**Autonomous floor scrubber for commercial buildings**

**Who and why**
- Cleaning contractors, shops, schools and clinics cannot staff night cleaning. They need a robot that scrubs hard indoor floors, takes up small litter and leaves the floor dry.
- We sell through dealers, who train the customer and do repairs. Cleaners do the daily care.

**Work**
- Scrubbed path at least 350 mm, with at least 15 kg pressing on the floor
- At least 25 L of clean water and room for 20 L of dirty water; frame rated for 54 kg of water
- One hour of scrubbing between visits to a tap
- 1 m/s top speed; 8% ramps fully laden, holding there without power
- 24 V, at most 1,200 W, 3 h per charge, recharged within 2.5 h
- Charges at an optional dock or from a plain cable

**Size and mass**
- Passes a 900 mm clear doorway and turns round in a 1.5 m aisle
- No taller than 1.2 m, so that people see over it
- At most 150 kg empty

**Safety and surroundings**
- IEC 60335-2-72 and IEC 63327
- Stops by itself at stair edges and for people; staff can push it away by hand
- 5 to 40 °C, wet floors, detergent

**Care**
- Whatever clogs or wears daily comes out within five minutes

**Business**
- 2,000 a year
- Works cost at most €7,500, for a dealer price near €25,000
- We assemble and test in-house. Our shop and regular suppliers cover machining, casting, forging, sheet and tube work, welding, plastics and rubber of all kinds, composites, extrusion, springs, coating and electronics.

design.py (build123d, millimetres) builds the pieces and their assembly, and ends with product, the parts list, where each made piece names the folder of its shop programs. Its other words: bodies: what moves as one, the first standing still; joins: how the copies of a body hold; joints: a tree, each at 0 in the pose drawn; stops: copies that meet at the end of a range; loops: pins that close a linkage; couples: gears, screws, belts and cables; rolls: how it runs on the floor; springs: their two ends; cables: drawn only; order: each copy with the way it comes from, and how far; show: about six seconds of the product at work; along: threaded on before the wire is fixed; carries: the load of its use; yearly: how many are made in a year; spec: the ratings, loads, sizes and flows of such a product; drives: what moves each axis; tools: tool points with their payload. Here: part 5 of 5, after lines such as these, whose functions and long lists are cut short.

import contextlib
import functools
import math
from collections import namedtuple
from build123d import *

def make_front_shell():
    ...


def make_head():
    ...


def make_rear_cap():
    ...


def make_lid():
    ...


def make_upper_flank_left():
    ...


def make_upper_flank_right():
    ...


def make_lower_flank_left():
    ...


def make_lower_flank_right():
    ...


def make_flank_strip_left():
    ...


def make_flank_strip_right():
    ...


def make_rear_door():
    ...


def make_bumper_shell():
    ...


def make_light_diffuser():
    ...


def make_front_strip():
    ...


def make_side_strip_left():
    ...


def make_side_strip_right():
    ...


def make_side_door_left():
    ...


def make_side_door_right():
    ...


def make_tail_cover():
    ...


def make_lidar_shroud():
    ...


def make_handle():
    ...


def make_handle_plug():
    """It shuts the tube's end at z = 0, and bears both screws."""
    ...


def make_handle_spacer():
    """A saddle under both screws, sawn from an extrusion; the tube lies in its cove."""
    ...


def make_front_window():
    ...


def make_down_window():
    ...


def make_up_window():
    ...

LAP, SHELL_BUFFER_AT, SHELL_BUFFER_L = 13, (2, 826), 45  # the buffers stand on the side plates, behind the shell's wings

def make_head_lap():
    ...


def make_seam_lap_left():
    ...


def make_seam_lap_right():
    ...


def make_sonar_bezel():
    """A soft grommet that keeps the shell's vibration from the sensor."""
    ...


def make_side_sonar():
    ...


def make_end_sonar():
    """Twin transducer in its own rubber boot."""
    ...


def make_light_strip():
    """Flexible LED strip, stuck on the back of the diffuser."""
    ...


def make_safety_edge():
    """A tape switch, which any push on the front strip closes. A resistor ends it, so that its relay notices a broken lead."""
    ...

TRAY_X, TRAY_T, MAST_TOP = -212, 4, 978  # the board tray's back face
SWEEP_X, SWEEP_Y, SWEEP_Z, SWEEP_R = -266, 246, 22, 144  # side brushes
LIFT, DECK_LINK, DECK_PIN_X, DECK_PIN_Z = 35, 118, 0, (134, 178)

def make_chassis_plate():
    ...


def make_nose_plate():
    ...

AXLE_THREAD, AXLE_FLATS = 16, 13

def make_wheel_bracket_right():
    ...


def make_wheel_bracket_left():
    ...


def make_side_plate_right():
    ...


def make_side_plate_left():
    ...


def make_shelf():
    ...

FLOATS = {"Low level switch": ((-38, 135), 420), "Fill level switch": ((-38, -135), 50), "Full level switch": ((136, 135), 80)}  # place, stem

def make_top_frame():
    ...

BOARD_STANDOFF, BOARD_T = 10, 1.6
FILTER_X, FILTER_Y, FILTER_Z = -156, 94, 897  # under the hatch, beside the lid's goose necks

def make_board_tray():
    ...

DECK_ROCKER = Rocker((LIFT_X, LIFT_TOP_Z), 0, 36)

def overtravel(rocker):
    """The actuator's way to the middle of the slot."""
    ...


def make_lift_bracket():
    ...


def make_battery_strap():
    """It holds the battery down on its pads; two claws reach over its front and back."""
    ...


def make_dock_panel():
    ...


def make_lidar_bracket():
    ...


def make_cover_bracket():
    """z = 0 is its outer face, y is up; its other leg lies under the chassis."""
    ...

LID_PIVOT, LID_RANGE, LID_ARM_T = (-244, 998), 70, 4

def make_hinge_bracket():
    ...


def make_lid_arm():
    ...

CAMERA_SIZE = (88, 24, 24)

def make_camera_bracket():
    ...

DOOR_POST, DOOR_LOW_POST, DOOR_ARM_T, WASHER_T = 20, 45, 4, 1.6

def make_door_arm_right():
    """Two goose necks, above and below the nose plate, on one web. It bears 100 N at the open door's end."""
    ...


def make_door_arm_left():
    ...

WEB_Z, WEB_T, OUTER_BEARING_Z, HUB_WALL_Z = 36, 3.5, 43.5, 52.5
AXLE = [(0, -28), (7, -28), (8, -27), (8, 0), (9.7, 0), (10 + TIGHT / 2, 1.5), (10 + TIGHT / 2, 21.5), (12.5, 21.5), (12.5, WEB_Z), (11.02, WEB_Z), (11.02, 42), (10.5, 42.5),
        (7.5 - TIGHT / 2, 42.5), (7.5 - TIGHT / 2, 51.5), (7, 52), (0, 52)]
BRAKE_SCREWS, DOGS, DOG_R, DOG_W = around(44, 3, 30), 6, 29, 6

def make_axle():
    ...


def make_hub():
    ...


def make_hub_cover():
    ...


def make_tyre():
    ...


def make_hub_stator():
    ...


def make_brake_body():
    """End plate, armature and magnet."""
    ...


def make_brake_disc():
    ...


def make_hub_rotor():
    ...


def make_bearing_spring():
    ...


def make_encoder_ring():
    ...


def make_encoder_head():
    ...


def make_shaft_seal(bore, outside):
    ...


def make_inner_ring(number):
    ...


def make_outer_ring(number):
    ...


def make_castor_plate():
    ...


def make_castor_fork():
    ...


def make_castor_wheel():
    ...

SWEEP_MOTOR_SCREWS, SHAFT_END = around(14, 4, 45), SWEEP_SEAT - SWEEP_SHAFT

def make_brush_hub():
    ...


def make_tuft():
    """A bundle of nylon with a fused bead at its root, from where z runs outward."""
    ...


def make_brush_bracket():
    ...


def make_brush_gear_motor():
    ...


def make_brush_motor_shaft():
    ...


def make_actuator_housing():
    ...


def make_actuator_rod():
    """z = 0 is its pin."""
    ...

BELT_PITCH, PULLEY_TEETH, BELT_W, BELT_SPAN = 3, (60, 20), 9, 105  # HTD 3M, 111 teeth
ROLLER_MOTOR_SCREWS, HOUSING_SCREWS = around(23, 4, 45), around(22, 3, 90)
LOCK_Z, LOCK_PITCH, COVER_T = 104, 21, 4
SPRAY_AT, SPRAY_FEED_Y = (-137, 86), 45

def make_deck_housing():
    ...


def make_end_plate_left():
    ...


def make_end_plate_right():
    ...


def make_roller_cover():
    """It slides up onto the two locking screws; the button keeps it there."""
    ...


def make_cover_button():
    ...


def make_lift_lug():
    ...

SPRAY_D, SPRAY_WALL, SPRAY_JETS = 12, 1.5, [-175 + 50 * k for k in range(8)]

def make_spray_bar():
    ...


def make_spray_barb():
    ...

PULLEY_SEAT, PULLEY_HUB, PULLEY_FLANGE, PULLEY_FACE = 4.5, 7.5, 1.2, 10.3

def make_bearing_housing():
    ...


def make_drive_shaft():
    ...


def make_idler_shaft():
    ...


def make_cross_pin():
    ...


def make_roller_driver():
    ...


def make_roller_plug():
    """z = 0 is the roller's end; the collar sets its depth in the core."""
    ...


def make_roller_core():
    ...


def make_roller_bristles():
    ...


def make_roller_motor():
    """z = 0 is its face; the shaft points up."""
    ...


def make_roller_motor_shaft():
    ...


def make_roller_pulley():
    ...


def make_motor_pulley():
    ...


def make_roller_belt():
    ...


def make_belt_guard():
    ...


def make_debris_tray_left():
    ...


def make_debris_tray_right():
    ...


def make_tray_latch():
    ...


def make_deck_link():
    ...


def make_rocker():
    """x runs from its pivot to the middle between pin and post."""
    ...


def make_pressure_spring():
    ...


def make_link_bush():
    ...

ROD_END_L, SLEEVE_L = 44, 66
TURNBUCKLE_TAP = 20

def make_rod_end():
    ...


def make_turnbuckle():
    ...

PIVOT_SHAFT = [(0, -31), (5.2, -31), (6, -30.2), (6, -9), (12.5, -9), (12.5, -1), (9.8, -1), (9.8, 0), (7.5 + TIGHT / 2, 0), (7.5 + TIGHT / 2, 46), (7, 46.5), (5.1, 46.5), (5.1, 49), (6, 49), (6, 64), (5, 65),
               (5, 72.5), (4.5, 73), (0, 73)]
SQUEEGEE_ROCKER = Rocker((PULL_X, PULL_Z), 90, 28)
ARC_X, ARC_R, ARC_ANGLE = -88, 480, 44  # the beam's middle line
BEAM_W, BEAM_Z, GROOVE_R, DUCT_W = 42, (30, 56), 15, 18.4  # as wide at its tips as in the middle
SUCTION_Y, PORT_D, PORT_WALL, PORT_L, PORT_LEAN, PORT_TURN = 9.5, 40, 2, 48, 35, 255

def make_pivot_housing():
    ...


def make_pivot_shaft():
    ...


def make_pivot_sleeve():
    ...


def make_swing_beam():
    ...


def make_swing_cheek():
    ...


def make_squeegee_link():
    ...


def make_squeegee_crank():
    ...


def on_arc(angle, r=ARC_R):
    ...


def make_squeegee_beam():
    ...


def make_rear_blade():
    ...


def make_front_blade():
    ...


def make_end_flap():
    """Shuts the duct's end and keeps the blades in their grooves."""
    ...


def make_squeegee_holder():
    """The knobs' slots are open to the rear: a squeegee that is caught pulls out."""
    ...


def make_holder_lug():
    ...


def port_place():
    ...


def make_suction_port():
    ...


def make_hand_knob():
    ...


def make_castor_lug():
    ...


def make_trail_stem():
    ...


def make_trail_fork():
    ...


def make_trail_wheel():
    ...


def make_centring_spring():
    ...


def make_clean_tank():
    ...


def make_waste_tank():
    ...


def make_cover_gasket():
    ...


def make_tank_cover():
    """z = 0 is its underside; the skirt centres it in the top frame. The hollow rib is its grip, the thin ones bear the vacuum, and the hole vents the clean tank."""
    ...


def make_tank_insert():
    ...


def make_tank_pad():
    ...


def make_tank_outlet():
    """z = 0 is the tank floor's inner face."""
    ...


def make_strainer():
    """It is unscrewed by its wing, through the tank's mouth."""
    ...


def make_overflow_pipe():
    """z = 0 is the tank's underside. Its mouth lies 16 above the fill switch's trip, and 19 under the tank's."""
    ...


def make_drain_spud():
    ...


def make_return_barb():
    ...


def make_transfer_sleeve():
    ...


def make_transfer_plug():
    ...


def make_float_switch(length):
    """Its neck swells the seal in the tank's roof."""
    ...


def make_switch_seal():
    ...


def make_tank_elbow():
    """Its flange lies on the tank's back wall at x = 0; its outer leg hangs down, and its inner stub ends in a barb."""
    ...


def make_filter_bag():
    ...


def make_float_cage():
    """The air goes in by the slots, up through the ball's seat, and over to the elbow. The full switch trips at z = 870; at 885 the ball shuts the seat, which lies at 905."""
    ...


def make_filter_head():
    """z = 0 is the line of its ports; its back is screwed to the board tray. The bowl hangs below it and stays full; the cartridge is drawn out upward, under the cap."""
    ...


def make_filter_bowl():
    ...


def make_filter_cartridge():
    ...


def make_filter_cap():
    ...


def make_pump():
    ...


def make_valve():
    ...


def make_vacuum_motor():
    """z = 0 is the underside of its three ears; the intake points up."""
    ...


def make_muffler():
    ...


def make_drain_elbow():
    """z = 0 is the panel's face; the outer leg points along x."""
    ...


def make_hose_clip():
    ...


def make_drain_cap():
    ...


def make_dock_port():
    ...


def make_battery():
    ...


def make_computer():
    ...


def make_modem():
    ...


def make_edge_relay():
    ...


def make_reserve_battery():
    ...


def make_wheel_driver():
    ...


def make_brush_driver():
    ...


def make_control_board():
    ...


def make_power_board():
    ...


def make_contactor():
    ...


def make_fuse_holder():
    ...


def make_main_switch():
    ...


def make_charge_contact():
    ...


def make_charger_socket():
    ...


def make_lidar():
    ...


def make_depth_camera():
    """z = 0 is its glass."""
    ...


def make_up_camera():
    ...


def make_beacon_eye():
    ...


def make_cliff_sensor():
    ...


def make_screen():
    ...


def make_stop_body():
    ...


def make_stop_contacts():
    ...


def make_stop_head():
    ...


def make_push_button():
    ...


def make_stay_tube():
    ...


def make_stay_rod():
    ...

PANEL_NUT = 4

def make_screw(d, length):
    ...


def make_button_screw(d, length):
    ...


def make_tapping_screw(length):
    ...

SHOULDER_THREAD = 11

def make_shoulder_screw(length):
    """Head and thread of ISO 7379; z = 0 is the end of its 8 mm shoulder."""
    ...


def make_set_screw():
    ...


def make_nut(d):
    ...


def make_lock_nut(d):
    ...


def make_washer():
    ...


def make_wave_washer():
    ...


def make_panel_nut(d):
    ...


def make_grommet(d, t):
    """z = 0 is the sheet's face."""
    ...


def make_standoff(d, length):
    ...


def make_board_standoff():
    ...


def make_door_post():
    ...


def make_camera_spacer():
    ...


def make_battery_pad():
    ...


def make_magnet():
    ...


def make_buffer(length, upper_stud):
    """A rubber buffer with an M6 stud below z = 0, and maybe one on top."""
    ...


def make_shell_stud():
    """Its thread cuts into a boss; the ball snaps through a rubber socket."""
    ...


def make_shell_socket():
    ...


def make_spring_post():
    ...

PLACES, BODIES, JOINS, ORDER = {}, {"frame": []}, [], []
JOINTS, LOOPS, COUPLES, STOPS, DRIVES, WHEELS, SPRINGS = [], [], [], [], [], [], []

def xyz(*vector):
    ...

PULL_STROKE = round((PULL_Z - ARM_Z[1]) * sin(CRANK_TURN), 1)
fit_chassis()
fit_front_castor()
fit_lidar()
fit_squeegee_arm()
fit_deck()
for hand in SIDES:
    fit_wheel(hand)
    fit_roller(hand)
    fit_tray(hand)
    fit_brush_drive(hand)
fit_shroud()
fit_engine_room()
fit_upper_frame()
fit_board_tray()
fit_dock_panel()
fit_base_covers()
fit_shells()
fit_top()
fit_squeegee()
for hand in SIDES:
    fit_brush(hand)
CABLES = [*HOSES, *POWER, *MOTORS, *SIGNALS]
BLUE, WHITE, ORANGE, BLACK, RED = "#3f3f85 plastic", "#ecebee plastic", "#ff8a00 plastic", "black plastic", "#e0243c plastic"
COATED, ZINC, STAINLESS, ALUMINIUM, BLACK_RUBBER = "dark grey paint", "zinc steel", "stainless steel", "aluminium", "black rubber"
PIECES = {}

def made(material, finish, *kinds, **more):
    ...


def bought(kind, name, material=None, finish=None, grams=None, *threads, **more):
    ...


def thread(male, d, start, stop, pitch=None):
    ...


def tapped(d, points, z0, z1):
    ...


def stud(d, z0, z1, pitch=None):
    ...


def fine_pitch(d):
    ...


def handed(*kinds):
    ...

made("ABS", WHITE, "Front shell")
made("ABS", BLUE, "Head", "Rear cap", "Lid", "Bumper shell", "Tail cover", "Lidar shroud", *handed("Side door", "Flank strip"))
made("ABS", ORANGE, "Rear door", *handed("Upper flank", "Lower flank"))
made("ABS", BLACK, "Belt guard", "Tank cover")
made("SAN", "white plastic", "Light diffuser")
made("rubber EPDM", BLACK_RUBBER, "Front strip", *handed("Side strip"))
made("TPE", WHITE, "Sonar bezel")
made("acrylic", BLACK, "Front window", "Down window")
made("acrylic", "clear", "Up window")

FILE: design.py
made("mild steel S235", "white paint", "Handle", "Handle plug")
made("aluminium 6061-T6", ALUMINIUM, "Handle spacer", "Bearing housing", "Pivot housing")
made("mild steel S235", COATED, "Chassis plate", "Nose plate", "Shelf", "Top frame", "Board tray", "Lift bracket", "Battery strap", "Lidar bracket", "Dock panel", "Swing beam", "Swing cheek",
     *handed("Wheel bracket", "Side plate"))
made("mild steel S235", ZINC, "Cover bracket", "Hinge bracket", "Lid arm", "Camera bracket", "Brush bracket")
made("structural steel S355", ZINC, *handed("Door arm"))
made("steel C45", ZINC, "Axle", threads=[stud(AXLE_THREAD, AXLE[0][1], -3, 1.5)])
made("aluminium A380", ALUMINIUM, "Hub", "Hub cover")
made("rubber NR", "grey rubber", "Tyre")
made("acetal (POM)", BLACK, "Roller driver", "Link bush")
made("PA6-GF30", BLACK, "Brush hub")
made("stainless steel 304", STAINLESS, "Deck housing", "Roller cover", "Lift lug", "Spray bar", "Tray latch", "Deck link", "Squeegee link", "Squeegee crank", "Squeegee holder", "Holder lug",
     "Suction port", "Castor lug", "Rocker", "Centring spring", "Pressure spring", *handed("End plate"))
made("stainless steel 303", STAINLESS, "Drive shaft", "Idler shaft", "Pivot sleeve")
made("stainless steel 303", STAINLESS, "Pivot shaft", threads=[stud(12, PIVOT_SHAFT[0][1], -12, 1.25), stud(12, 49, 65, 1.25)])
made("PVC", "grey plastic", "Roller core", "Roller plug")
made("PP", BLACK, *handed("Debris tray"))
made("aluminium 6063-T6", ALUMINIUM, "Squeegee beam")
made("rubber NR", "#e0243c rubber", "Front blade", "Rear blade", "End flap")
made("HDPE", "#dcdcd6 plastic", "Clean tank", "Waste tank")
made("foam", BLACK_RUBBER, "Cover gasket")
made("FR4", "green plastic", "Control board", "Power board")

for kind in PLACES:
    for start, standard in (("Screw M", "ISO4762 M"), ("Button screw M", "ISO7380 M"), ("Set screw M", "ISO4026 M"), ("Tapping screw ", "TAPPING ")):
        if kind.startswith(start):
            bought(kind, kind.replace(start, standard), finish=STAINLESS)
    if kind.startswith("Bearing 6000"):
        bought(kind, "BEARING 6000", "stainless steel 420", STAINLESS)  # the stainless, sealed kind: S6000-2RS
    elif kind.startswith("Bearing 6"):
        bought(kind, f"BEARING {kind.split()[1]}")  # 2RS, clearance C3
    if kind.startswith("Shoulder screw"):
        bought(kind, f"{kind.lower()} M6, hardened, zinc-nickel plated", "alloy steel 42CrMo4", ZINC, 7 + 0.4 * int(kind.split("x")[1]), stud(6, 0, -SHOULDER_THREAD))
    if kind.startswith("Panel nut M"):
        d = int(kind.split("M")[1])
        bought(kind, f"panel nut M{d} x {fine_pitch(d)}", "brass C360", "brass", 0.25 * d, thread(False, d, (0, 0, 0), (0, 0, PANEL_NUT), fine_pitch(d)))
    if kind.startswith("Grommet"):
        d, t = kind.split()[1].split("x")
        bought(kind, f"grommet for a hole of {d} in sheet of {t}", "rubber EPDM", BLACK_RUBBER, 0.07 * int(d))
    if kind.startswith("Standoff M6"):
        length = int(kind.split("x")[1])
        bought(kind, f"hexagon standoff M6 x {length}, steel", "mild steel S235", ZINC, 0.45 * length, *tapped(6, [(0, 0)], 0, length))
bought("Screw M6x45", "ISO4762 M6x45", finish=ZINC)  # the handle's inner screws: class 10.9, tightened to 12 N m
for kind, name in (("Axle nut", "ISO10511 M16x1.5"), ("Lock nut M12", "ISO10511 M12x1.25"), ("Lock nut M8", "ISO7040 M8"), ("Lock nut M6", "ISO7040 M6"), ("Nut M6", "ISO4032 M6"),
                   ("Thin nut M8", "ISO4035 M8"), ("Washer M8", "ISO7089 M8"), ("Wave washer", "DIN137 M8")):
    bought(kind, name, finish=STAINLESS)
for kind, name in (("Door magnet", "MAGNET 10x3"), ("Brush magnet", "MAGNET 10x3"), ("Battery pad", "FOOT 30x4"), ("Cross pin", "ISO2338 4x30")):
    bought(kind, name)
bought("Board standoff", "hexagon standoff M3 x 10, male and female, brass", "brass C360", "brass", 1.6, stud(3, 0, -4), *tapped(3, [(0, 0)], 2, BOARD_STANDOFF))
bought("Door post", "hexagon standoff M6 x 45, 13 across flats, male and female, steel", "steel C45", ZINC, 50, stud(6, 0, -16), *tapped(6, [(0, 0)], DOOR_LOW_POST, DOOR_LOW_POST - 15))
bought("Camera spacer", "spacer 4.3 x 9 x 25, aluminium", "aluminium 6061-T6", ALUMINIUM, 3.3)
bought("Spring post", "spring anchor M6 x 22, stainless", "stainless steel 304", STAINLESS, 14, stud(6, 0, -6))
bought("Swing buffer", "rubber buffer 20 x 20, one stud M6 x 6", "rubber NR", BLACK_RUBBER, 14, stud(6, 0, -6))
bought("Shell buffer", "rubber buffer 20 x 45, one stud M6 x 6", "rubber NR", BLACK_RUBBER, 24, stud(6, 0, -6))
bought("Shell stud", "ball stud 7 with a thread-forming shank 4.8 x 14, stainless", "stainless steel 304", STAINLESS, 6, stud(4.8, 0, -14, -1.6))
bought("Shell socket", "ball stud socket 7 for a hole of 12", "rubber EPDM", BLACK_RUBBER, 1.2)
for kind, length in (("Head lap", 1050), ("Seam lap left", 670), ("Seam lap right", 670)):
    bought(kind, f"self-adhesive lap strip 26 x 2.5, cut to {length}", "PVC", BLACK, round(0.085 * length))
bought("Vacuum buffer", "rubber mount 20 x 15, studs M6 x 6 and M6 x 10", "rubber NR", BLACK_RUBBER, 17, stud(6, 0, -6), stud(6, 15, 25))

HUB_MOTOR, CASTOR, TRAIL = "frameless outer-rotor brushless motor 150 x 35, 24 V 150 W, 13 N m, with Hall sensors", "swivel castor 100 x 32 on a plate, 150 kg", "stem castor 36 x 14, M8, stainless"
bought("Hub stator", HUB_MOTOR, "electrical steel M400-50A", "copper", 1900)
bought("Hub rotor", HUB_MOTOR, "mild steel S235", ZINC, 560)
BRAKE = "spring-applied brake 100 x 25, 12 N m, coil 24 V 18 W"
bought("Brake body", BRAKE, "mild steel S235", ZINC, 780, *tapped(4, BRAKE_SCREWS, WEB_Z, WEB_Z - 8))
bought("Brake disc", BRAKE, "phenolic laminate", "dark grey plastic", 30)
bought("Bearing spring", "wave spring washer 15.4 x 20.4 for a bearing, free height 2, 60 N at 1", "stainless spring steel 301", STAINLESS, 0.4)
bought("Encoder ring", "magnetic encoder ring 41 x 52, 128 poles", "PA6", BLACK, 14)
bought("Encoder head", "magnetic encoder read head 5 V, quadrature", "FR4", "green plastic", 4)
bought("Shaft seal", "shaft seal 20 x 35 x 7", "rubber NBR", BLACK_RUBBER, 8)
bought("Roller seal", "shaft seal 10 x 26 x 7, stainless spring", "rubber NBR", BLACK_RUBBER, 5)
bought("Castor plate", CASTOR, "mild steel S235", ZINC, 260)
bought("Castor fork", CASTOR, "mild steel S235", "black paint", 330)
bought("Castor wheel", CASTOR, "PA6", BLACK, 260)
bought("Trail stem", TRAIL, "stainless steel 304", STAINLESS, 24, stud(8, 0, 15))
bought("Trail fork", TRAIL, "stainless steel 304", STAINLESS, 30)
bought("Trail wheel", TRAIL, "PA6", "grey plastic", 14)
GEAR_MOTOR, ROLLER_MOTOR, ACTUATOR = "planetary gear motor 36 mm, 24 V 15 W, 51:1", "DC motor 63 x 125, 24 V 150 W, 2700 rpm", "linear actuator 24 V 20 W, 500 N, stroke 50, self-locking, with end switches and a 10k position potentiometer"
bought("Brush gear motor", GEAR_MOTOR, "mild steel S235", ZINC, 400, *tapped(3, SWEEP_MOTOR_SCREWS, 0, 7))
bought("Brush motor shaft", GEAR_MOTOR, "steel C45", "steel", 12)
bought("Tuft", "bristle tuft, nylon, 130 long", "PA6", BLACK, 1, flexible=True)
bought("Roller motor", ROLLER_MOTOR, "mild steel S235", "black paint", 1550, *tapped(5, ROLLER_MOTOR_SCREWS, 0, -10))
bought("Roller motor shaft", ROLLER_MOTOR, "steel C45", "steel", 20)
bought("Actuator housing", ACTUATOR, "aluminium A380", ALUMINIUM, 620)
bought("Actuator rod", ACTUATOR, "stainless steel 304", STAINLESS, 110)
for kind, teeth, bore, hub, grams in (("Roller pulley", PULLEY_TEETH[0], 10, 30, 95), ("Motor pulley", PULLEY_TEETH[1], 8, 20, 14)):
    bought(kind, f"timing pulley HTD 3M, {teeth} teeth, bore {bore}", "aluminium 6061-T6", ALUMINIUM, grams, thread(False, 4, (bore / 2, 0, PULLEY_HUB / 2), (hub / 2, 0, PULLEY_HUB / 2)))
bought("Roller belt", "timing belt HTD 333-3M-9", "rubber CR", BLACK_RUBBER, 8)
bought("Roller bristles", "bristle sleeve 90 x 406, nylon, 18 rows", "PA6", "#e8e8e0 plastic", 330)
bought("Cover button", "index plunger 5 mm, M8, stainless", "stainless steel 304", STAINLESS, 12, stud(8, 0, -COVER_T))

bought("Spray barb", "hose barb 8 mm, weld-on, stainless", "stainless steel 304", STAINLESS, 7)
for kind, hand in (("Rod end", "right"), ("Rod end left-hand", "left")):
    bought(kind, f"rod end M8, bore 8, {hand}-hand, stainless", "stainless steel 304", STAINLESS, 33, thread(True, 8, (14, 0, 6), (ROD_END_L, 0, 6)))
bought("Turnbuckle", "turnbuckle body M8 x 66, hexagon, left and right thread", "stainless steel 304", STAINLESS, 32, *tapped(8, [(0, 0)], 0, TURNBUCKLE_TAP), *tapped(8, [(0, 0)], SLEEVE_L, SLEEVE_L - TURNBUCKLE_TAP))
bought("Hand knob", "star knob 40, stud M8 x 14", "PA6", BLACK, 24, stud(8, 0, -14))

for kind, name, material, finish, grams in (
        ("Overflow pipe", "standpipe 20 x 456, weld-in, barb 19", "HDPE", "grey plastic", 54), ("Switch seal", "push-in tank seal 19 for a hole of 25", "rubber EPDM", BLACK_RUBBER, 4),
        ("Tank pad", "self-adhesive cellular rubber pad 40 x 28 x 8", "foam", BLACK_RUBBER, 3), ("Hose clip", "hose clip 30 on a foot", "PA6", BLACK, 9),
        ("Fill level switch", "float switch, stem 50, reed contact 24 V", "PP", "white plastic", 20), ("Drain elbow", "bulkhead hose elbow M32, barbs 25", "PP", BLACK, 30),
        ("Edge relay", "safety relay 24 V 3 W for an 8k2 sensing edge, two guided contacts 4 A", "ABS", "yellow plastic", 160), ("Drain spud", "tank outlet, weld-in 30, barb 25", "HDPE", "grey plastic", 7),
        ("Return barb", "tank inlet, weld-in 14, barb 8", "HDPE", "grey plastic", 3), ("Transfer sleeve", "tank connector, push-in 25", "rubber EPDM", BLACK_RUBBER, 8),
        ("Transfer plug", "bung 18", "rubber EPDM", BLACK_RUBBER, 4), ("Tank elbow", "hose elbow 40 x 90 degrees, weld-in", "HDPE", "grey plastic", 40),
        ("Low level switch", "float switch, stem 420, reed contact 24 V", "PP", "white plastic", 45), ("Full level switch", "float switch, stem 80, reed contact 24 V", "PP", "white plastic", 22),
        ("Filter bag", "mesh filter bag 72 x 236 with socket 36", "PP", "white plastic", 55), ("Float cage", "ball float shut-off in its cage, socket 36", "PP", BLACK, 70),
        ("Filter cartridge", "filter cartridge 50 x 104", "PP", "white plastic", 45), ("Pump", "diaphragm pump 24 V 30 W, 2 l/min", "PP", BLACK, 600),
        ("Valve", "solenoid valve 24 V 5 W, barbs 8", "PA6", BLACK, 120), ("Vacuum motor", "brushless bypass vacuum motor 24 V 280 W, 13 kPa", "mild steel S235", ZINC, 1700),
        ("Muffler", "exhaust muffler 70 x 55", "foam", "dark grey rubber", 8), ("Drain cap", "drain hose end with screw cap and flow tap, barb 25", "PP", BLACK, 40),
        ("Dock port", "self-sealing water coupling, M16", "acetal (POM)", "grey plastic", 8),
        ("Battery", "LiFePO4 battery 24 V 60 Ah with protection board, two switched charge ports, thermistors and CAN", "ABS", BLACK, 15000), ("Computer", "fanless navigation computer 12 V 35 W", "aluminium 6063-T6", "black paint", 1100),
        ("Modem", "4G and Wi-Fi router 12 V 4 W", "aluminium 6063-T6", "black paint", 150), ("Reserve battery", "reserve battery LiFePO4 24 V 0.5 Ah with protection board and charger", "ABS", BLACK, 250), ("Wheel driver", "two-channel brushless servo driver 24 V, 2 x 20 A, two brake outputs 1 A with a release input, CAN", "aluminium 6063-T6", ALUMINIUM, 520),
        ("Brush driver", "cleaning motor driver 24 V, 3 x 25 A and 4 x 5 A, CAN", "aluminium 6063-T6", ALUMINIUM, 520), ("Contactor", "sealed contactor 24 V 100 A, coil 4 W, with terminal boots", "PA6-GF30", BLACK, 240),
        ("Main fuse", "fuse 80 A in its covered holder", "PA6-GF30", BLACK, 90), ("Board fuse", "fuse 10 A in its covered holder", "PA6-GF30", BLACK, 80),
        ("Main switch", "battery main switch 100 A", "PA6-GF30", BLACK, 80), ("Charger socket", "keyed two-pole charging socket M22, 24 V 35 A, with cap", "PA6-GF30", BLACK, 25),
        ("Charge contact", "charging contact 28 mm, 30 A, brass face in an insulating body", "PA6-GF30", "brass", 30), ("Lidar", "2D lidar 24 V 3 W, 25 m, Ethernet", "PC", BLACK, 150),
        ("Up camera", "wide-angle camera 5 V 1 W, USB", "ABS", BLACK, 20), ("Beacon eye", "infrared docking receiver 5 V", "PC", BLACK, 8), ("Cliff sensor", "time-of-flight drop sensor 5 V, range 600", "ABS", BLACK, 12),
        ("Safety edge", "sensing edge tape 14 x 3, 24 V, with an 8k2 end resistor", "PVC", BLACK, 45), ("Screen", "touch screen 10.1 inches, 12 V 6 W", "glass", BLACK, 480),
        ("Push button", "push button 19 mm, 24 V", "stainless steel 304", STAINLESS, 20), ("Side sonar", "twin ultrasonic sensor 47 x 21, 5 V", "ABS", BLACK, 22),
        ("End sonar", "twin ultrasonic sensor 50 x 32, 5 V, in its rubber boot", "rubber EPDM", BLACK_RUBBER, 26), ("Light strip", "flexible LED strip 24 V 9 W, potted", "TPU", "white rubber", 28),
        ("Stop contacts", "contact block, two break contacts, 24 V 6 A", "PA6-GF30", BLACK, 22)):
    bought(kind, name, material, finish, grams)
for kind, d, length in (("Cliff sensor", 18, 14), ("Up camera", 10, 13), ("Charge contact", 12, 10), ("Dock port", 16, 10), ("Main switch", 22, 14), ("Charger socket", 22, 14), ("Drain elbow", 32, 10), ("Push button", 19, 14)):
    PIECES[kind]["threads"] = [stud(d, 0, -length, fine_pitch(d))]
STOP, STAY = "emergency stop button 22 mm, head 30", "gas spring with eyes 6/15, stroke 100, length 265, 60 N"
bought("Stop body", STOP, "PA6-GF30", BLACK, 20, stud(22, 0, -14, 1.5))
bought("Stop head", STOP, "PC", RED, 8)
bought("Gas stay tube", STAY, "mild steel S235", "black paint", 70)
bought("Gas stay rod", STAY, "steel C45", "chrome", 38)
bought("Tank insert", "knurled insert M6 x 16, closed end", "brass C360", "brass", 5, *tapped(6, [(0, 0)], 0, -14))
bought("Filter head", "top-loading filter housing head, barbs 8", "PP", BLACK, 100, thread(False, 60, (0, 0, -18), (0, 0, -8), 2), thread(False, 56, (0, 0, 12), (0, 0, 2), 2),
       *(thread(False, 5, (TRAY_X - FILTER_X, y, 0), (TRAY_X - FILTER_X + 14, y, 0)) for y in (-20, 20)))
bought("Filter bowl", "filter bowl 60 x 104", "PC", "clear", 70, stud(60, -18, -8, 2))
bought("Filter cap", "filter housing cap with wing and O-ring", "PP", BLACK, 18, stud(56, 4, 12, 2))
bought("Tank outlet", "tank outlet, weld-in 20, barb 8, with a socket M14", "HDPE", "grey plastic", 6, thread(False, 14, (0, 0, 2), (0, 0, -10), 1.5))
bought("Strainer", "screw-in suction strainer 32, M14, wire mesh", "stainless steel 304", STAINLESS, 30, stud(14, 2, -8, 1.5))
bought("Depth camera", "stereo depth camera 5 V 3 W, USB", "aluminium 6063-T6", "black paint", 75, *tapped(4, [(u, 0) for u in (-30, -16, 16, 30)], -CAMERA_SIZE[2], 9 - CAMERA_SIZE[2]))


def copies(kind, piece):
    return [at * piece for at in PLACES[kind]]


if __name__ == "__main__":
    assembly = Compound(children=[
        *copies("Chassis plate", make_chassis_plate()),  # Chassis plate
        *copies("Nose plate", make_nose_plate()),  # Nose plate
        *copies("Wheel bracket left", make_wheel_bracket_left()),  # Wheel bracket left
        *copies("Wheel bracket right", make_wheel_bracket_right()),  # Wheel bracket right
        *copies("Castor plate", make_castor_plate()),  # Castor plate
        *copies("Castor fork", make_castor_fork()),  # Castor fork
        *copies("Castor wheel", make_castor_wheel()),  # Castor wheel
        *copies("Screw M8x20", make_screw(8, 20)),  # Screw M8x20
        *copies("Lock nut M8", make_lock_nut(8)),  # Lock nut M8
        *copies("Lidar bracket", make_lidar_bracket()),  # Lidar bracket
        *copies("Lidar", make_lidar()),  # Lidar
        *copies("Screw M3x6", make_screw(3, 6)),  # Screw M3x6
        *copies("Screw M4x8", make_screw(4, 8)),  # Screw M4x8
        *copies("Cliff sensor", make_cliff_sensor()),  # Cliff sensor
        *copies("Panel nut M18", make_panel_nut(18)),  # Panel nut M18
        *copies("Pivot housing", make_pivot_housing()),  # Pivot housing
        *copies("Bearing 6002 inner", make_inner_ring(6002)),  # Bearing 6002 inner
        *copies("Bearing 6002 outer", make_outer_ring(6002)),  # Bearing 6002 outer
        *copies("Pivot shaft", make_pivot_shaft()),  # Pivot shaft
        *copies("Pivot sleeve", make_pivot_sleeve()),  # Pivot sleeve
        *copies("Lock nut M12", make_lock_nut(12)),  # Lock nut M12
        *copies("Screw M5x10", make_screw(5, 10)),  # Screw M5x10
        *copies("Swing buffer", make_buffer(20, 0)),  # Swing buffer
        *copies("Spring post", make_spring_post()),  # Spring post
        *copies("Squeegee crank", make_squeegee_crank()),  # Squeegee crank
        *copies("Link bush", make_link_bush()),  # Link bush
        *copies("Squeegee link", make_squeegee_link()),  # Squeegee link
        *copies("Rocker", make_rocker()),  # Rocker
        *copies("Actuator housing", make_actuator_housing()),  # Actuator housing
        *copies("Actuator rod", make_actuator_rod()),  # Actuator rod
        *copies("Shoulder screw 8x12", make_shoulder_screw(12)),  # Shoulder screw 8x12
        *copies("Lock nut M6", make_lock_nut(6)),  # Lock nut M6
        *copies("Squeegee holder", make_squeegee_holder()),  # Squeegee holder
        *copies("Holder lug", make_holder_lug()),  # Holder lug
        *copies("Suction port", make_suction_port()),  # Suction port
        *copies("Swing beam", make_swing_beam()),  # Swing beam
        *copies("Swing cheek", make_swing_cheek()),  # Swing cheek
        *copies("Nut M6", make_nut(6)),  # Nut M6
        *copies("Shoulder screw 8x16", make_shoulder_screw(16)),  # Shoulder screw 8x16
        *copies("Centring spring", make_centring_spring()),  # Centring spring
        *copies("Deck housing", make_deck_housing()),  # Deck housing
        *copies("Spray bar", make_spray_bar()),  # Spray bar
        *copies("End plate left", make_end_plate_left()),  # End plate left
        *copies("End plate right", make_end_plate_right()),  # End plate right
        *copies("Lift lug", make_lift_lug()),  # Lift lug
        *copies("Spray barb", make_spray_barb()),  # Spray barb
        *copies("Deck link", make_deck_link()),  # Deck link
        *copies("Turnbuckle", make_turnbuckle()),  # Turnbuckle
        *copies("Thin nut M8", make_nut(8)),  # Thin nut M8
        *copies("Rod end", make_rod_end()),  # Rod end
        *copies("Rod end left-hand", make_rod_end()),  # Rod end left-hand
        *copies("Bearing housing", make_bearing_housing()),  # Bearing housing
        *copies("Bearing 6000 inner", make_inner_ring(6000)),  # Bearing 6000 inner
        *copies("Bearing 6000 outer", make_outer_ring(6000)),  # Bearing 6000 outer
        *copies("Drive shaft", make_drive_shaft()),  # Drive shaft
        *copies("Roller seal", make_shaft_seal(10, 26)),  # Roller seal
        *copies("Cross pin", make_cross_pin()),  # Cross pin
        *copies("Button screw M4x8", make_button_screw(4, 8)),  # Button screw M4x8
        *copies("Roller driver", make_roller_driver()),  # Roller driver
        *copies("Roller motor", make_roller_motor()),  # Roller motor
        *copies("Roller motor shaft", make_roller_motor_shaft()),  # Roller motor shaft
        *copies("Button screw M5x12", make_button_screw(5, 12)),  # Button screw M5x12
        *copies("Motor pulley", make_motor_pulley()),  # Motor pulley
        *copies("Set screw M4x6", make_set_screw()),  # Set screw M4x6
        *copies("Roller pulley", make_roller_pulley()),  # Roller pulley
        *copies("Roller belt", make_roller_belt()),  # Roller belt
        *copies("Belt guard", make_belt_guard()),  # Belt guard
        *copies("Lift bracket", make_lift_bracket()),  # Lift bracket
        *copies("Shoulder screw 8x30", make_shoulder_screw(30)),  # Shoulder screw 8x30
        *copies("Pressure spring", make_pressure_spring()),  # Pressure spring
        *copies("Screw M6x12", make_screw(6, 12)),  # Screw M6x12
        *copies("Hub cover", make_hub_cover()),  # Hub cover
        *copies("Shaft seal", make_shaft_seal(20, 35)),  # Shaft seal
        *copies("Bearing 6004 inner", make_inner_ring(6004)),  # Bearing 6004 inner
        *copies("Bearing 6004 outer", make_outer_ring(6004)),  # Bearing 6004 outer
        *copies("Encoder ring", make_encoder_ring()),  # Encoder ring
        *copies("Hub", make_hub()),  # Hub
        *copies("Hub rotor", make_hub_rotor()),  # Hub rotor
        *copies("Tyre", make_tyre()),  # Tyre
        *copies("Axle", make_axle()),  # Axle
        *copies("Hub stator", make_hub_stator()),  # Hub stator
        *copies("Brake body", make_brake_body()),  # Brake body
        *copies("Brake disc", make_brake_disc()),  # Brake disc
        *copies("Bearing spring", make_bearing_spring()),  # Bearing spring
        *copies("Encoder head", make_encoder_head()),  # Encoder head
        *copies("Button screw M4x10", make_button_screw(4, 10)),  # Button screw M4x10
        *copies("Axle nut", make_lock_nut(16)),  # Axle nut
        *copies("Roller core", make_roller_core()),  # Roller core
        *copies("Roller bristles", make_roller_bristles()),  # Roller bristles
        *copies("Roller plug", make_roller_plug()),  # Roller plug
        *copies("Roller cover", make_roller_cover()),  # Roller cover
        *copies("Idler shaft", make_idler_shaft()),  # Idler shaft
        *copies("Cover button", make_cover_button()),  # Cover button
        *copies("Debris tray left", make_debris_tray_left()),  # Debris tray left
        *copies("Washer M8", make_washer()),  # Washer M8
        *copies("Tray latch", make_tray_latch()),  # Tray latch
        *copies("Wave washer", make_wave_washer()),  # Wave washer
        *copies("Shoulder screw 8x8", make_shoulder_screw(8)),  # Shoulder screw 8x8
        *copies("Brush bracket", make_brush_bracket()),  # Brush bracket
        *copies("Brush gear motor", make_brush_gear_motor()),  # Brush gear motor
        *copies("Brush motor shaft", make_brush_motor_shaft()),  # Brush motor shaft
        *copies("Screw M3x8", make_screw(3, 8)),  # Screw M3x8
        *copies("Screw M6x16", make_screw(6, 16)),  # Screw M6x16
        *copies("Screw M6x10", make_screw(6, 10)),  # Screw M6x10
        *copies("Standoff M6x20", make_standoff(6, 20)),  # Standoff M6x20
        *copies("Door post", make_door_post()),  # Door post
        *copies("Debris tray right", make_debris_tray_right()),  # Debris tray right
        *copies("Lidar shroud", make_lidar_shroud()),  # Lidar shroud
        *copies("Beacon eye", make_beacon_eye()),  # Beacon eye
        *copies("Tapping screw 4.8x16", make_tapping_screw(16)),  # Tapping screw 4.8x16
        *copies("Grommet 24x6", make_grommet(24, 6)),  # Grommet 24x6
        *copies("Grommet 30x6", make_grommet(30, 6)),  # Grommet 30x6
        *copies("Grommet 60x6", make_grommet(60, 6)),  # Grommet 60x6
        *copies("Pump", make_pump()),  # Pump
        *copies("Valve", make_valve()),  # Valve
        *copies("Contactor", make_contactor()),  # Contactor
        *copies("Main fuse", make_fuse_holder()),  # Main fuse
        *copies("Board fuse", make_fuse_holder()),  # Board fuse
        *copies("Vacuum buffer", make_buffer(15, 10)),  # Vacuum buffer
        *copies("Vacuum motor", make_vacuum_motor()),  # Vacuum motor
        *copies("Muffler", make_muffler()),  # Muffler
        *copies("Battery pad", make_battery_pad()),  # Battery pad
        *copies("Battery", make_battery()),  # Battery
        *copies("Battery strap", make_battery_strap()),  # Battery strap
        *copies("Cover bracket", make_cover_bracket()),  # Cover bracket
        *copies("Screw M4x10", make_screw(4, 10)),  # Screw M4x10
        *copies("Side plate left", make_side_plate_left()),  # Side plate left
        *copies("Side plate right", make_side_plate_right()),  # Side plate right
        *copies("Shelf", make_shelf()),  # Shelf
        *copies("Grommet 30x5", make_grommet(30, 5)),  # Grommet 30x5
        *copies("Grommet 50x5", make_grommet(50, 5)),  # Grommet 50x5
        *copies("Clean tank", make_clean_tank()),  # Clean tank
        *copies("Tank insert", make_tank_insert()),  # Tank insert
        *copies("Tank pad", make_tank_pad()),  # Tank pad
        *copies("Tank outlet", make_tank_outlet()),  # Tank outlet
        *copies("Overflow pipe", make_overflow_pipe()),  # Overflow pipe
        *copies("Fill level switch", make_float_switch(FLOATS["Fill level switch"][1])),  # Fill level switch
        *copies("Strainer", make_strainer()),  # Strainer
        *copies("Switch seal", make_switch_seal()),  # Switch seal
        *copies("Low level switch", make_float_switch(FLOATS["Low level switch"][1])),  # Low level switch
        *copies("Return barb", make_return_barb()),  # Return barb
        *copies("Waste tank", make_waste_tank()),  # Waste tank
        *copies("Full level switch", make_float_switch(FLOATS["Full level switch"][1])),  # Full level switch
        *copies("Drain spud", make_drain_spud()),  # Drain spud
        *copies("Tank elbow", make_tank_elbow()),  # Tank elbow
        *copies("Filter bag", make_filter_bag()),  # Filter bag
        *copies("Float cage", make_float_cage()),  # Float cage
        *copies("Top frame", make_top_frame()),  # Top frame
        *copies("Transfer sleeve", make_transfer_sleeve()),  # Transfer sleeve
        *copies("Transfer plug", make_transfer_plug()),  # Transfer plug
        *copies("Camera bracket", make_camera_bracket()),  # Camera bracket
        *copies("Depth camera", make_depth_camera()),  # Depth camera
        *copies("Board tray", make_board_tray()),  # Board tray
        *copies("Grommet 30x4", make_grommet(30, 4)),  # Grommet 30x4
        *copies("Computer", make_computer()),  # Computer
        *copies("Screw M4x6", make_screw(4, 6)),  # Screw M4x6
        *copies("Modem", make_modem()),  # Modem
        *copies("Wheel driver", make_wheel_driver()),  # Wheel driver
        *copies("Brush driver", make_brush_driver()),  # Brush driver
        *copies("Edge relay", make_edge_relay()),  # Edge relay
        *copies("Reserve battery", make_reserve_battery()),  # Reserve battery
        *copies("Board standoff", make_board_standoff()),  # Board standoff
        *copies("Control board", make_control_board()),  # Control board
        *copies("Power board", make_power_board()),  # Power board
        *copies("Filter head", make_filter_head()),  # Filter head
        *copies("Filter cartridge", make_filter_cartridge()),  # Filter cartridge
        *copies("Filter bowl", make_filter_bowl()),  # Filter bowl
        *copies("Filter cap", make_filter_cap()),  # Filter cap
        *copies("Screw M5x16", make_screw(5, 16)),  # Screw M5x16
        *copies("Hinge bracket", make_hinge_bracket()),  # Hinge bracket
        *copies("Up camera", make_up_camera()),  # Up camera
        *copies("Panel nut M10", make_panel_nut(10)),  # Panel nut M10
        *copies("Camera spacer", make_camera_spacer()),  # Camera spacer
        *copies("Screw M4x35", make_screw(4, 35)),  # Screw M4x35
        *copies("Side door left", make_side_door_left()),  # Side door left
        *copies("Side strip left", make_side_strip_left()),  # Side strip left
        *copies("Door magnet", make_magnet()),  # Door magnet
        *copies("Door arm left", make_door_arm_left()),  # Door arm left
        *copies("Tapping screw 4.8x19", make_tapping_screw(19)),  # Tapping screw 4.8x19
        *copies("Side door right", make_side_door_right()),  # Side door right
        *copies("Side strip right", make_side_strip_right()),  # Side strip right
        *copies("Door arm right", make_door_arm_right()),  # Door arm right
        *copies("Bumper shell", make_bumper_shell()),  # Bumper shell
        *copies("Light diffuser", make_light_diffuser()),  # Light diffuser
        *copies("Light strip", make_light_strip()),  # Light strip
        *copies("Safety edge", make_safety_edge()),  # Safety edge
        *copies("Front strip", make_front_strip()),  # Front strip
        *copies("Tail cover", make_tail_cover()),  # Tail cover
        *copies("Front shell", make_front_shell()),  # Front shell
        *copies("Shell socket", make_shell_socket()),  # Shell socket
        *copies("Shell stud", make_shell_stud()),  # Shell stud
        *copies("Shell buffer", make_buffer(SHELL_BUFFER_L, 0)),  # Shell buffer
        *copies("Head lap", make_head_lap()),  # Head lap
        *copies("Seam lap left", make_seam_lap_left()),  # Seam lap left
        *copies("Seam lap right", make_seam_lap_right()),  # Seam lap right
        *copies("Sonar bezel", make_sonar_bezel()),  # Sonar bezel
        *copies("Side sonar", make_side_sonar()),  # Side sonar
        *copies("End sonar", make_end_sonar()),  # End sonar
        *copies("Upper flank left", make_upper_flank_left()),  # Upper flank left
        *copies("Flank strip left", make_flank_strip_left()),  # Flank strip left
        *copies("Lower flank left", make_lower_flank_left()),  # Lower flank left
        *copies("Upper flank right", make_upper_flank_right()),  # Upper flank right
        *copies("Flank strip right", make_flank_strip_right()),  # Flank strip right
        *copies("Lower flank right", make_lower_flank_right()),  # Lower flank right
        *copies("Rear door", make_rear_door()),  # Rear door
        *copies("Dock panel", make_dock_panel()),  # Dock panel
        *copies("Drain elbow", make_drain_elbow()),  # Drain elbow
        *copies("Hose clip", make_hose_clip()),  # Hose clip
        *copies("Button screw M4x12", make_button_screw(4, 12)),  # Button screw M4x12
        *copies("Charge contact", make_charge_contact()),  # Charge contact
        *copies("Charger socket", make_charger_socket()),  # Charger socket
        *copies("Panel nut M12", make_panel_nut(12)),  # Panel nut M12
        *copies("Dock port", make_dock_port()),  # Dock port
        *copies("Panel nut M16", make_panel_nut(16)),  # Panel nut M16
        *copies("Main switch", make_main_switch()),  # Main switch
        *copies("Panel nut M22", make_panel_nut(22)),  # Panel nut M22
        *copies("Drain cap", make_drain_cap()),  # Drain cap
        *copies("Panel nut M32", make_panel_nut(32)),  # Panel nut M32
        *copies("Rear cap", make_rear_cap()),  # Rear cap
        *copies("Handle spacer", make_handle_spacer()),  # Handle spacer
        *copies("Handle", make_handle()),  # Handle
        *copies("Handle plug", make_handle_plug()),  # Handle plug
        *copies("Button screw M6x65", make_button_screw(6, 65)),  # Button screw M6x65
        *copies("Screw M6x45", make_screw(6, 45)),  # Screw M6x45
        *copies("Tank cover", make_tank_cover()),  # Tank cover
        *copies("Cover gasket", make_cover_gasket()),  # Cover gasket
        *copies("Lid arm", make_lid_arm()),  # Lid arm
        *copies("Standoff M6x50", make_standoff(6, 50)),  # Standoff M6x50
        *copies("Shoulder screw 8x5", make_shoulder_screw(5)),  # Shoulder screw 8x5
        *copies("Standoff M6x55", make_standoff(6, 55)),  # Standoff M6x55
        *copies("Button screw M6x12", make_button_screw(6, 12)),  # Button screw M6x12
        *copies("Gas stay tube", make_stay_tube()),  # Gas stay tube
        *copies("Gas stay rod", make_stay_rod()),  # Gas stay rod
        *copies("Head", make_head()),  # Head
        *copies("Front window", make_front_window()),  # Front window
        *copies("Down window", make_down_window()),  # Down window
        *copies("Up window", make_up_window()),  # Up window
        *copies("Lid", make_lid()),  # Lid
        *copies("Stop body", make_stop_body()),  # Stop body

        *copies("Stop head", make_stop_head()),  # Stop head
        *copies("Stop contacts", make_stop_contacts()),  # Stop contacts
        *copies("Push button", make_push_button()),  # Push button
        *copies("Panel nut M19", make_panel_nut(19)),  # Panel nut M19
        *copies("Screen", make_screen()),  # Screen
        *copies("Squeegee beam", make_squeegee_beam()),  # Squeegee beam
        *copies("Front blade", make_front_blade()),  # Front blade
        *copies("Rear blade", make_rear_blade()),  # Rear blade
        *copies("End flap", make_end_flap()),  # End flap
        *copies("Castor lug", make_castor_lug()),  # Castor lug
        *copies("Screw M5x12", make_screw(5, 12)),  # Screw M5x12
        *copies("Trail stem", make_trail_stem()),  # Trail stem
        *copies("Trail fork", make_trail_fork()),  # Trail fork
        *copies("Trail wheel", make_trail_wheel()),  # Trail wheel
        *copies("Hand knob", make_hand_knob()),  # Hand knob
        *copies("Brush hub", make_brush_hub()),  # Brush hub
        *copies("Brush magnet", make_magnet()),  # Brush magnet
        *copies("Tuft", make_tuft()),  # Tuft
    ])

product = {
    "name": "Autonomous floor scrubber",
    "yearly": 2000,
    "pieces": PIECES,
    "bodies": BODIES,
    "joins": JOINS,
    "joints": JOINTS,
    "loops": LOOPS,
    "couples": COUPLES,
    "stops": STOPS,
    "drives": DRIVES,
    "springs": SPRINGS,
    "rolls": {"along": [-1, 0, 0], "wheels": WHEELS},
    "tools": [{"on": "Shelf-1", "at": [15, 0, 640], "payload_kg": 54}],  # both tanks full
    "carries": [{"on": ["Shelf-1"], "newtons": 530}],
    # Rails. 24 V from the battery through the 80 A fuse and the main switch: behind the 10 A fuse the power board (8 A), behind the contactor both drivers (50 A).
    # The charging contacts go to the battery's own port, which its protection board keeps dead until the robot is docked, and limits to 30 A.
    # The cable charger's socket goes to its second port, also 30 A, so that the contacts stay dead. The battery reports a charger over CAN, and the controller then keeps the drives off.
    # 12 V from the power board: 5 A for the computer with its USB cameras, 3 A for modem and screen. 5 V 1 A and 3.3 V from the control board: sonars and small sensors. The encoders take 5 V from their driver.
    # Wheel driver, 2 x 20 A: hub motors with their Hall sensors and encoders, and both brake coils (24 V 0.75 A each), all in one cable through each axle.
    # The brakes fall in when the contactor opens or the supply fails. The driver lifts them for driving and for pushing in manual mode; with the drives cut,
    # the button on the dock panel lifts them while it is held, from the reserve battery through the driver's release input. The power board charges that battery.
    # Brush driver, 3 x 25 A and 4 x 5 A: roller motors, vacuum motor, side brushes, actuators.
    # Control board: pumps, valve, light strip and contactor coil (3 A each); inputs for sonars, three level switches, drop sensors, both actuators' potentiometers,
    # the beacon eyes (the nose's finds the dock, the pair on the dock panel steers onto it), the edge relay and buttons; CAN to drivers and battery.
    # The fill switch stops the dock's filling and the recycling pump; the full switch stops the vacuum motor and the dosing.
    # The stop button's contacts and the edge relay's lie in series with the contactor's coil. The relay opens when the safety edge is pressed or its lead breaks.
    # Computer: lidar, cameras, screen, modem; it slows the robot to a creep before anything in the lidar's field.
    "cables": CABLES,
    "order": ORDER,
    "show": [{"move": {"deck lift": LIFT, "deck rocker": 0, "squeegee lift": PULL_STROKE, "squeegee rocker": 0}, "seconds": 0.8},
             {"move": {"deck lift": 0, "deck rocker": 0, "squeegee lift": 0, "squeegee rocker": 0}, "seconds": 0.7},
             {"move": {"deck lift": -overtravel(DECK_ROCKER), "deck rocker": DECK_ROCKER.travel / 2, "squeegee lift": -overtravel(SQUEEGEE_ROCKER), "squeegee rocker": SQUEEGEE_ROCKER.travel / 2}, "seconds": 0.3},
             {"light": True, "seconds": 0.2},
             {"move": {"roll": 500, "front roller": 2160, "rear roller": 2160, "left brush": 720, "right brush": 720, "swing": 12}, "seconds": 2, "steady": True},
             {"move": {"roll": 900, "front roller": 3960, "rear roller": 3960, "left brush": 1320, "right brush": 1320, "swing": 0}, "seconds": 1.6, "steady": True},
             {"move": {"lid": LID_RANGE}, "seconds": 1}],
    # The height is that of the lid; the stop button stands 8 higher.
    "spec": {"size": [None, 2 * (SWEEP_Y + SWEEP_R), 1070], "grams": 128000, "volts": 24, "watts": 1200, "run_hours": 3,
             "flows": [{"of": "water", "bar": 1, "in": [SPRAY_AT[0], SPRAY_FEED_Y, SPRAY_AT[1] + 28], "out": [SPRAY_AT[0], SPRAY_JETS[0], SPRAY_AT[1]], "bore": 4},
                       {"of": "air", "in": [*on_arc(ARC_ANGLE - 4), BEAM_Z[0] + 8], "out": xyz((port_place() * Location((0, 0, PORT_L - 3))).position), "bore": 16}]},
}
